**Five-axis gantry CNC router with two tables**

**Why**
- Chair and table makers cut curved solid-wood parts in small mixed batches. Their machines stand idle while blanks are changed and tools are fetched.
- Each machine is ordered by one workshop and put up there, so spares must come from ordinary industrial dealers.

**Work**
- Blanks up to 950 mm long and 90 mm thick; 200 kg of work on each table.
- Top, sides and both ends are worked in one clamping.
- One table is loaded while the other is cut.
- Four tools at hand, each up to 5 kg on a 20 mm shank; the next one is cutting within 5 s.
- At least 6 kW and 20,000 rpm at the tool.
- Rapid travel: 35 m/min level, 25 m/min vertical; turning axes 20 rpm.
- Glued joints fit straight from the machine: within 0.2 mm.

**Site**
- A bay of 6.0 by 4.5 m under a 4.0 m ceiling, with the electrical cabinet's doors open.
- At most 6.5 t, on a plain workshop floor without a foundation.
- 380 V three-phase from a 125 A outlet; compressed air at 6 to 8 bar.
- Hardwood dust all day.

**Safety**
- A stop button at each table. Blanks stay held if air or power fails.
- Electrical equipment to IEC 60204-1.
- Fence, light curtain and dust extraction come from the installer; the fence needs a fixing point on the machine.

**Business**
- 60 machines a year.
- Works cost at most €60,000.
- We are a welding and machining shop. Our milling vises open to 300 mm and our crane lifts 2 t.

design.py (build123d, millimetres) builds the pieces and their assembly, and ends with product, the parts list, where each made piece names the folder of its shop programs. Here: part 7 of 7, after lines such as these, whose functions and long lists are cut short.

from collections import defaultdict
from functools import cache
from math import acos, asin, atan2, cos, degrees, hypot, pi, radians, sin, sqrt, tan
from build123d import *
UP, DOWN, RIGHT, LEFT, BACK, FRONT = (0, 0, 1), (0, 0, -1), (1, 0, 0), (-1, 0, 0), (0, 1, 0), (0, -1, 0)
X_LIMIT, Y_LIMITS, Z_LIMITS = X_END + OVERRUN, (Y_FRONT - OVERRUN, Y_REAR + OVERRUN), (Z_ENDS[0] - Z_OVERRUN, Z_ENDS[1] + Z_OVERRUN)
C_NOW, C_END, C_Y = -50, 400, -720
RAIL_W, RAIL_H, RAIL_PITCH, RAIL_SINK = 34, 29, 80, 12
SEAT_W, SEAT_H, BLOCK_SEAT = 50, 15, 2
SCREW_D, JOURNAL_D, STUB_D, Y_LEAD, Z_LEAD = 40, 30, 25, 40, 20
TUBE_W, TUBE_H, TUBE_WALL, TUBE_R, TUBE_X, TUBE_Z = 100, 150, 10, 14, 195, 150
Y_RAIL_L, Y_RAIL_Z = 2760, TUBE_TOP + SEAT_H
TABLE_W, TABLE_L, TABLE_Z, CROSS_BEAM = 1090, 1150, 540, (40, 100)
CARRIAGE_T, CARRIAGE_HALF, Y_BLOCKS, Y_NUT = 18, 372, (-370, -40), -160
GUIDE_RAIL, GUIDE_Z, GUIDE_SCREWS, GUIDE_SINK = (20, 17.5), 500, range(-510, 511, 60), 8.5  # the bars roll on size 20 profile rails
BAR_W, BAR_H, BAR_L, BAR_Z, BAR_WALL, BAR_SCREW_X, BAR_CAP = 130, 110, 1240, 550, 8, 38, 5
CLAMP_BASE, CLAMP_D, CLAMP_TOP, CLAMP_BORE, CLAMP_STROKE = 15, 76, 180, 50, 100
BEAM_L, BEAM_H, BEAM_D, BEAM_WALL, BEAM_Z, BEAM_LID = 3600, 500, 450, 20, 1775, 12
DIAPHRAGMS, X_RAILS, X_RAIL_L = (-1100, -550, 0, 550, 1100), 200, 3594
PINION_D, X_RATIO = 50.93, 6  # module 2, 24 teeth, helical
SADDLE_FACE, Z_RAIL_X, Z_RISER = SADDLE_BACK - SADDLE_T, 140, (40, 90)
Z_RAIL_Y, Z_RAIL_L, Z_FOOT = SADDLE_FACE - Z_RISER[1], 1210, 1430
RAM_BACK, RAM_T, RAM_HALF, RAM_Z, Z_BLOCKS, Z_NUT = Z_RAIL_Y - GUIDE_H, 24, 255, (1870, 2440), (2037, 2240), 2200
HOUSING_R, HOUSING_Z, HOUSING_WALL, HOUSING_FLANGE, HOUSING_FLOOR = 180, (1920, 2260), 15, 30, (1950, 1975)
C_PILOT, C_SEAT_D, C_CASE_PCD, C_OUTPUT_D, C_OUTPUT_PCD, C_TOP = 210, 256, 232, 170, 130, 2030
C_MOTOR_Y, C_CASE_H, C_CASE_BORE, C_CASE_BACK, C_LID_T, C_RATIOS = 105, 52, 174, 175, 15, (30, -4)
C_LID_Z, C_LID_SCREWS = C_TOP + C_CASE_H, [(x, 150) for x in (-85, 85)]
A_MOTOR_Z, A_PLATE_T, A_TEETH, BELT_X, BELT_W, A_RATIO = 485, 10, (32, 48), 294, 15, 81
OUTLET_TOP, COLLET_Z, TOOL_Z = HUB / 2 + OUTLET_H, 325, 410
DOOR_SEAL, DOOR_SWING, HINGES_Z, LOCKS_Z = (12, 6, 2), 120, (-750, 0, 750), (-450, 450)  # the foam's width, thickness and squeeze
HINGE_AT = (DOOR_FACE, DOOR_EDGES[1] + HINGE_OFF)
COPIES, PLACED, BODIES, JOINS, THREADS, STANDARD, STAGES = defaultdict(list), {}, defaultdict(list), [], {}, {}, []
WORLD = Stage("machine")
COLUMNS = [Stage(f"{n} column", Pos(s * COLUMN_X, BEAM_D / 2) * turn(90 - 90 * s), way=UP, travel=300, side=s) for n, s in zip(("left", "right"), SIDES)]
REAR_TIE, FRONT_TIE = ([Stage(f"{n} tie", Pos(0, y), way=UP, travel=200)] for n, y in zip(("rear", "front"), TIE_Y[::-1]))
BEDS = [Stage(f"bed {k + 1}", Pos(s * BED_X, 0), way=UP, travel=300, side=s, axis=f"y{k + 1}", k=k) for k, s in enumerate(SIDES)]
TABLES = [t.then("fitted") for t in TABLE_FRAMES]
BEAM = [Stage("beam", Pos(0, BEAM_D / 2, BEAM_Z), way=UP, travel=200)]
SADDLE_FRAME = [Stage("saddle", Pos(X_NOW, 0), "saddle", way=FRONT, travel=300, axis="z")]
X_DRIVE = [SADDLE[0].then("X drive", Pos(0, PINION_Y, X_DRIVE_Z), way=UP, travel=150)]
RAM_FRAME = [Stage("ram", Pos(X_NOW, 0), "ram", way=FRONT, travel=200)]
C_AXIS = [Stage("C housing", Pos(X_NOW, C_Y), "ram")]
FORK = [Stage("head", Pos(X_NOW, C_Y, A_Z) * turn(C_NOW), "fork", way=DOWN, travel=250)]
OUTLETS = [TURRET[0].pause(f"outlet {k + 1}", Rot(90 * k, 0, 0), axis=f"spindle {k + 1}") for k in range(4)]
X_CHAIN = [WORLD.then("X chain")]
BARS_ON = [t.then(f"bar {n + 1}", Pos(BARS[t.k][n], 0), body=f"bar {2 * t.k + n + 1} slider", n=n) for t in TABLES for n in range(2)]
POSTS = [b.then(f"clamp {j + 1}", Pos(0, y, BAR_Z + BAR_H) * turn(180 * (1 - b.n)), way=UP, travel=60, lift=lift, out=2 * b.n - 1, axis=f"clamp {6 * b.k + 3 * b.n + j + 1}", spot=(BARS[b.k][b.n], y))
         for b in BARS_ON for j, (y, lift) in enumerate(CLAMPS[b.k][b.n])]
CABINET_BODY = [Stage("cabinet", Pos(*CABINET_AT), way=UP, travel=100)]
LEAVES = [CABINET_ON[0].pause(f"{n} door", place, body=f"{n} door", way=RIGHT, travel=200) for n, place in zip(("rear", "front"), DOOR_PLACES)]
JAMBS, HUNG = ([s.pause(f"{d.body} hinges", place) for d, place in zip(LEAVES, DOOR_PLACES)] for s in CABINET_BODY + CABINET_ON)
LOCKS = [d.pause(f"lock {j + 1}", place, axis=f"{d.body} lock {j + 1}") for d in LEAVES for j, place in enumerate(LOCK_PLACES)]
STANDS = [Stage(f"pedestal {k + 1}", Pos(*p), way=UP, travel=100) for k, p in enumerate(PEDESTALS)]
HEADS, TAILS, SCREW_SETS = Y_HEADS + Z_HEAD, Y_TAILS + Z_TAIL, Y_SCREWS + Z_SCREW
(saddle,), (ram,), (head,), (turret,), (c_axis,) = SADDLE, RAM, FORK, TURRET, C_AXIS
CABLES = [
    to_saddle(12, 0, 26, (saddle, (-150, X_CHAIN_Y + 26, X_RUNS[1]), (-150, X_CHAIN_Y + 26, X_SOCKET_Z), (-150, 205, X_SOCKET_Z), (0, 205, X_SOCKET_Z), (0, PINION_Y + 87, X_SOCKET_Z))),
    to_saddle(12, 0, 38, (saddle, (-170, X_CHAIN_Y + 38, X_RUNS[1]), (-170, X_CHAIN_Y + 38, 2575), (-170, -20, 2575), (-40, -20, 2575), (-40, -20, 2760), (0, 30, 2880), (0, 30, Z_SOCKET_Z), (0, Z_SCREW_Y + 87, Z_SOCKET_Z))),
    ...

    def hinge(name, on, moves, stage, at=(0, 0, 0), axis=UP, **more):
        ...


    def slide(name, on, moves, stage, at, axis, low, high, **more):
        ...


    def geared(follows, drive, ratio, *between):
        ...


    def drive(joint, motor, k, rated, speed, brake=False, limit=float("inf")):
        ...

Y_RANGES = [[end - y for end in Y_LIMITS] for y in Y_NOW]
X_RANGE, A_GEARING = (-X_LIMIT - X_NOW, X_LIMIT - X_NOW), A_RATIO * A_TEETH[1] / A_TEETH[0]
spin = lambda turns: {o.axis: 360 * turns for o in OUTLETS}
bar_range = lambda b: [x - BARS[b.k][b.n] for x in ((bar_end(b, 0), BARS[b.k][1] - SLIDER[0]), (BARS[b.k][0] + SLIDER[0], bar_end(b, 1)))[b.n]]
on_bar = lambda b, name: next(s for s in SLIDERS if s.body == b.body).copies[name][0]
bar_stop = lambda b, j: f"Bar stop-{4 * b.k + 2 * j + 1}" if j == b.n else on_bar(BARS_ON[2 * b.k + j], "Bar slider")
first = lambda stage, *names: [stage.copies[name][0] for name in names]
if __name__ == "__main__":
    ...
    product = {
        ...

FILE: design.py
        "joints": [
            *[slide(t.axis, "frame", t.body, t, (TUBE_X, Y_BLOCKS[1], Y_RAIL_Z + RAIL_H / 2), BACK, *Y_RANGES[t.k]) for t in TABLES],
            slide("x", "frame", "saddle", saddle, (0, -SEAT_H - RAIL_H / 2, BEAM_Z + X_RAILS), RIGHT, *X_RANGE),
            slide("z", "saddle", "ram", ram, (Z_RAIL_X, Z_RAIL_Y - RAIL_H / 2, Z_BLOCKS[0]), UP, *Z_LIMITS, after={t.axis: Y_RANGES[t.k][0] for t in TABLES}),  # a tool that points down would meet the tables
            hinge("c", "ram", "fork", c_axis, (0, 0, HOUSING_FLOOR[1]), range=[-C_END - C_NOW, C_END - C_NOW]),
            hinge("a", "fork", "turret", head, axis=RIGHT),  # the slip ring lets it turn on without end
            *[hinge(o.axis, "turret", o.axis + " shaft", o, (0, 0, OUTLET_TOP)) for o in OUTLETS],
            *[slide(f"bar {k + 1}", TABLES[b.k].body, b.body, b, (0, -TABLE_L / 2 - GUIDE_RAIL[1] / 2, GUIDE_Z), RIGHT, *bar_range(b), holds_by=[on_bar(b, "Lock screw"), f"Bar guide-{2 * b.k + 1}"])
              for k, b in enumerate(BARS_ON)],  # set by hand with both rail clamps slackened; the post clamps are set along a bar with a key, and are listed as fixed on it
            *[hinge(lock.axis, lock.body, lock.axis + " handle", lock, range=[0, 90], holds_by=first(lock, "Lock handle", "Door lock")) for lock in LOCKS],
            *[hinge(d.body, "frame", d.body, d, (*HINGE_AT, 25), range=[0, DOOR_SWING], holds_by="hand", after={lock.axis: 90 for lock in LOCKS if lock.body == d.body}) for d in LEAVES],
            *[slide(p.axis, p.body, p.axis + " disc", p, (0, 0, CLAMP_TOP - 10), UP, -p.lift, CLAMP_STROKE - p.lift) for p in POSTS],
            *[hinge(s.axis + " screw", s.body, s.axis + " screw", s) for s in SCREW_SETS],
            hinge("x pinion", "saddle", "x pinion", X_DRIVE[0], (0, 0, 40)), hinge("x rotor", "saddle", "x rotor", X_DRIVE[0], (0, 0, 120)),
            hinge("c centre gear", "ram", "c centre gear", c_axis, (0, 0, C_TOP)), hinge("c rotor", "ram", "c rotor", c_axis, (0, C_MOTOR_Y, C_LID_Z + 80)),
            hinge("a input", "fork", "a input", head, (200, 0, 0), RIGHT), hinge("a rotor", "fork", "a rotor", head, (200, 0, A_MOTOR_Z), RIGHT),
        ],
        "stops": [
            *[{"joint": t.axis, "at": end, "between": [f"Carriage-{t.k + 1}", f"Buffer-{4 * t.k + 2 * j + 1}"]} for t in TABLES for j, end in enumerate(Y_RANGES[t.k])],
            *[{"joint": "x", "at": end, "between": ["Striker-1", f"Buffer-{j + 9}"]} for j, end in enumerate(X_RANGE)],
            *[{"joint": "z", "at": end, "between": ["Ram rib-1", f"Z buffer-{2 * j + 1}"]} for j, end in enumerate(Z_LIMITS)],
            *[{"joint": f"bar {k + 1}", "at": end, "between": [on_bar(b, "Bar slider"), bar_stop(b, j)]} for k, b in enumerate(BARS_ON) for j, end in enumerate(bar_range(b))],
            *[{"joint": p.axis, "at": end - p.lift, "between": [f"Clamp piston-{k + 1}", f"{name}-{k + 1}"]} for k, p in enumerate(POSTS) for end, name in ((0, "Clamp plug"), (CLAMP_STROKE, "Clamp body"))],
            *[{"joint": lock.axis, "at": end, "between": first(lock, "Lock handle", "Door lock")} for lock in LOCKS for end in (0, 90)],
            *[{"joint": d.body, "at": DOOR_SWING, "between": first(d, "Leaf hinge") + first(j, "Frame hinge")} for d, j in zip(LEAVES, JAMBS)],
        ],
        "couples": [
            *[geared(t.axis + " screw", t.axis, -360 / Y_LEAD, f"Y ball screw-{t.k + 1}", f"Y ball nut-{t.k + 1}") for t in TABLES],
            geared("z screw", "z", -360 / Z_LEAD, "Z ball screw-1", "Z ball nut-1"),
            geared("x pinion", "x", -360 / (pi * PINION_D), "Pinion-1", "Rack-1"), geared("x rotor", "x pinion", X_RATIO, "X gearbox input-1", "X gearbox output-1"),
            geared("c centre gear", "c", C_RATIOS[0], "C centre gear-1", "C reducer output-1"), geared("c rotor", "c centre gear", C_RATIOS[1], "C input gear-1", "C centre gear-1"),
            geared("a input", "a", A_RATIO, "A reducer input-1", "A reducer output-1"),
            {"follows": "a rotor", "drive": "a input", "between": ["Motor pulley-1", "Reducer pulley-1"], "belt": "A belt-1"},
        ],
        "drives": [  # rated torque of the motor, times the gearing, times its efficiency
            *[drive(t.axis, "Y", t.k + 1, 19 * 2000 * pi / Y_LEAD * 0.9, 667) for t in TABLES],
            drive("x", "X", 1, 15 * X_RATIO * 2000 / PINION_D * 0.92, 667), drive("z", "Z", 1, 15 * 2000 * pi / Z_LEAD * 0.9, 500, True),
            drive("c", "C", 1, 5 * abs(C_RATIOS[0] * C_RATIOS[1]) * 0.8, 135, True, 980), drive("a", "A", 1, 3.2 * A_GEARING * 0.8, 135, True, 412),  # limited to what the reducers are rated for
            *[{"joint": o.axis, "by": [f"Spindle-{k + 1}", f"Spindle shaft-{k + 1}"], "rated": 6, "peak": 8, "speed": 144000} for k, o in enumerate(OUTLETS)],  # the disc cutter is run at half this speed
            *[{"joint": p.axis, "by": [f"Clamp body-{k + 1}", f"Clamp piston-{k + 1}"], "rated": 980, "peak": 980, "speed": 100} for k, p in enumerate(POSTS)],
        ],
        "tools": [{"on": "Spindle shaft-3", "at": OUTLETS[2].at(0, 0, TOOL_Z), "payload_kg": 5}, *[{"on": f"Table deck-{t.k + 1}", "at": t.at(0, 0, BAR_Z + BAR_H), "payload_kg": 200} for t in TABLES]],
        "slings": [["Bellows-1", "ram", "saddle"]],
        "cables": CABLES,
        # A weldment is stress relieved, and its seats are machined before it is painted. A dowel's two holes are reamed together once the parts are square; here each piece's own plan reams its half
        "order": [step for stage in STAGES if not stage.inside for step in stage.order()],
        "show": [
            {"move": {"z": 120, "c": 50, "a": -20, "x": -300, "y1": 500, **{p.axis: -p.lift for p in POSTS if p.lift}, **spin(3)}, "seconds": 1.5},
            {"move": {"z": -10, "x": -610, "y1": 700, "a": 10, **spin(6)}, "seconds": 1},
            {"move": {"y1": 1200, "c": 140, "a": 25, **spin(9)}, "seconds": 1.2},
            {"move": {"z": 200, "x": 600, "c": -40, "a": 160, "y1": 0, "y2": 800, **spin(13)}, "seconds": 1.8},
            {"move": {"z": 0, "c": -130, "a": 115, "y2": 1250, **spin(16)}, "seconds": 1.2},
            {"move": {"z": 0, "x": 0, "c": 0, "a": 0, "y2": 0, **spin(20)}, "seconds": 1.5},
        ],
        "carries": [{"on": [f"Clamp bar-{2 * t.k + 1}", f"Clamp bar-{2 * t.k + 2}"], "newtons": 2000} for t in TABLES],
        "beside": ["Cabinet floor-1", "Pedestal foot-1", "Pedestal foot-2"],  # the cabinet stands free and the pedestals are anchored to the floor; only cables join them to the machine
        "spec": {"grams": 5860000, "volts": 380},
    }
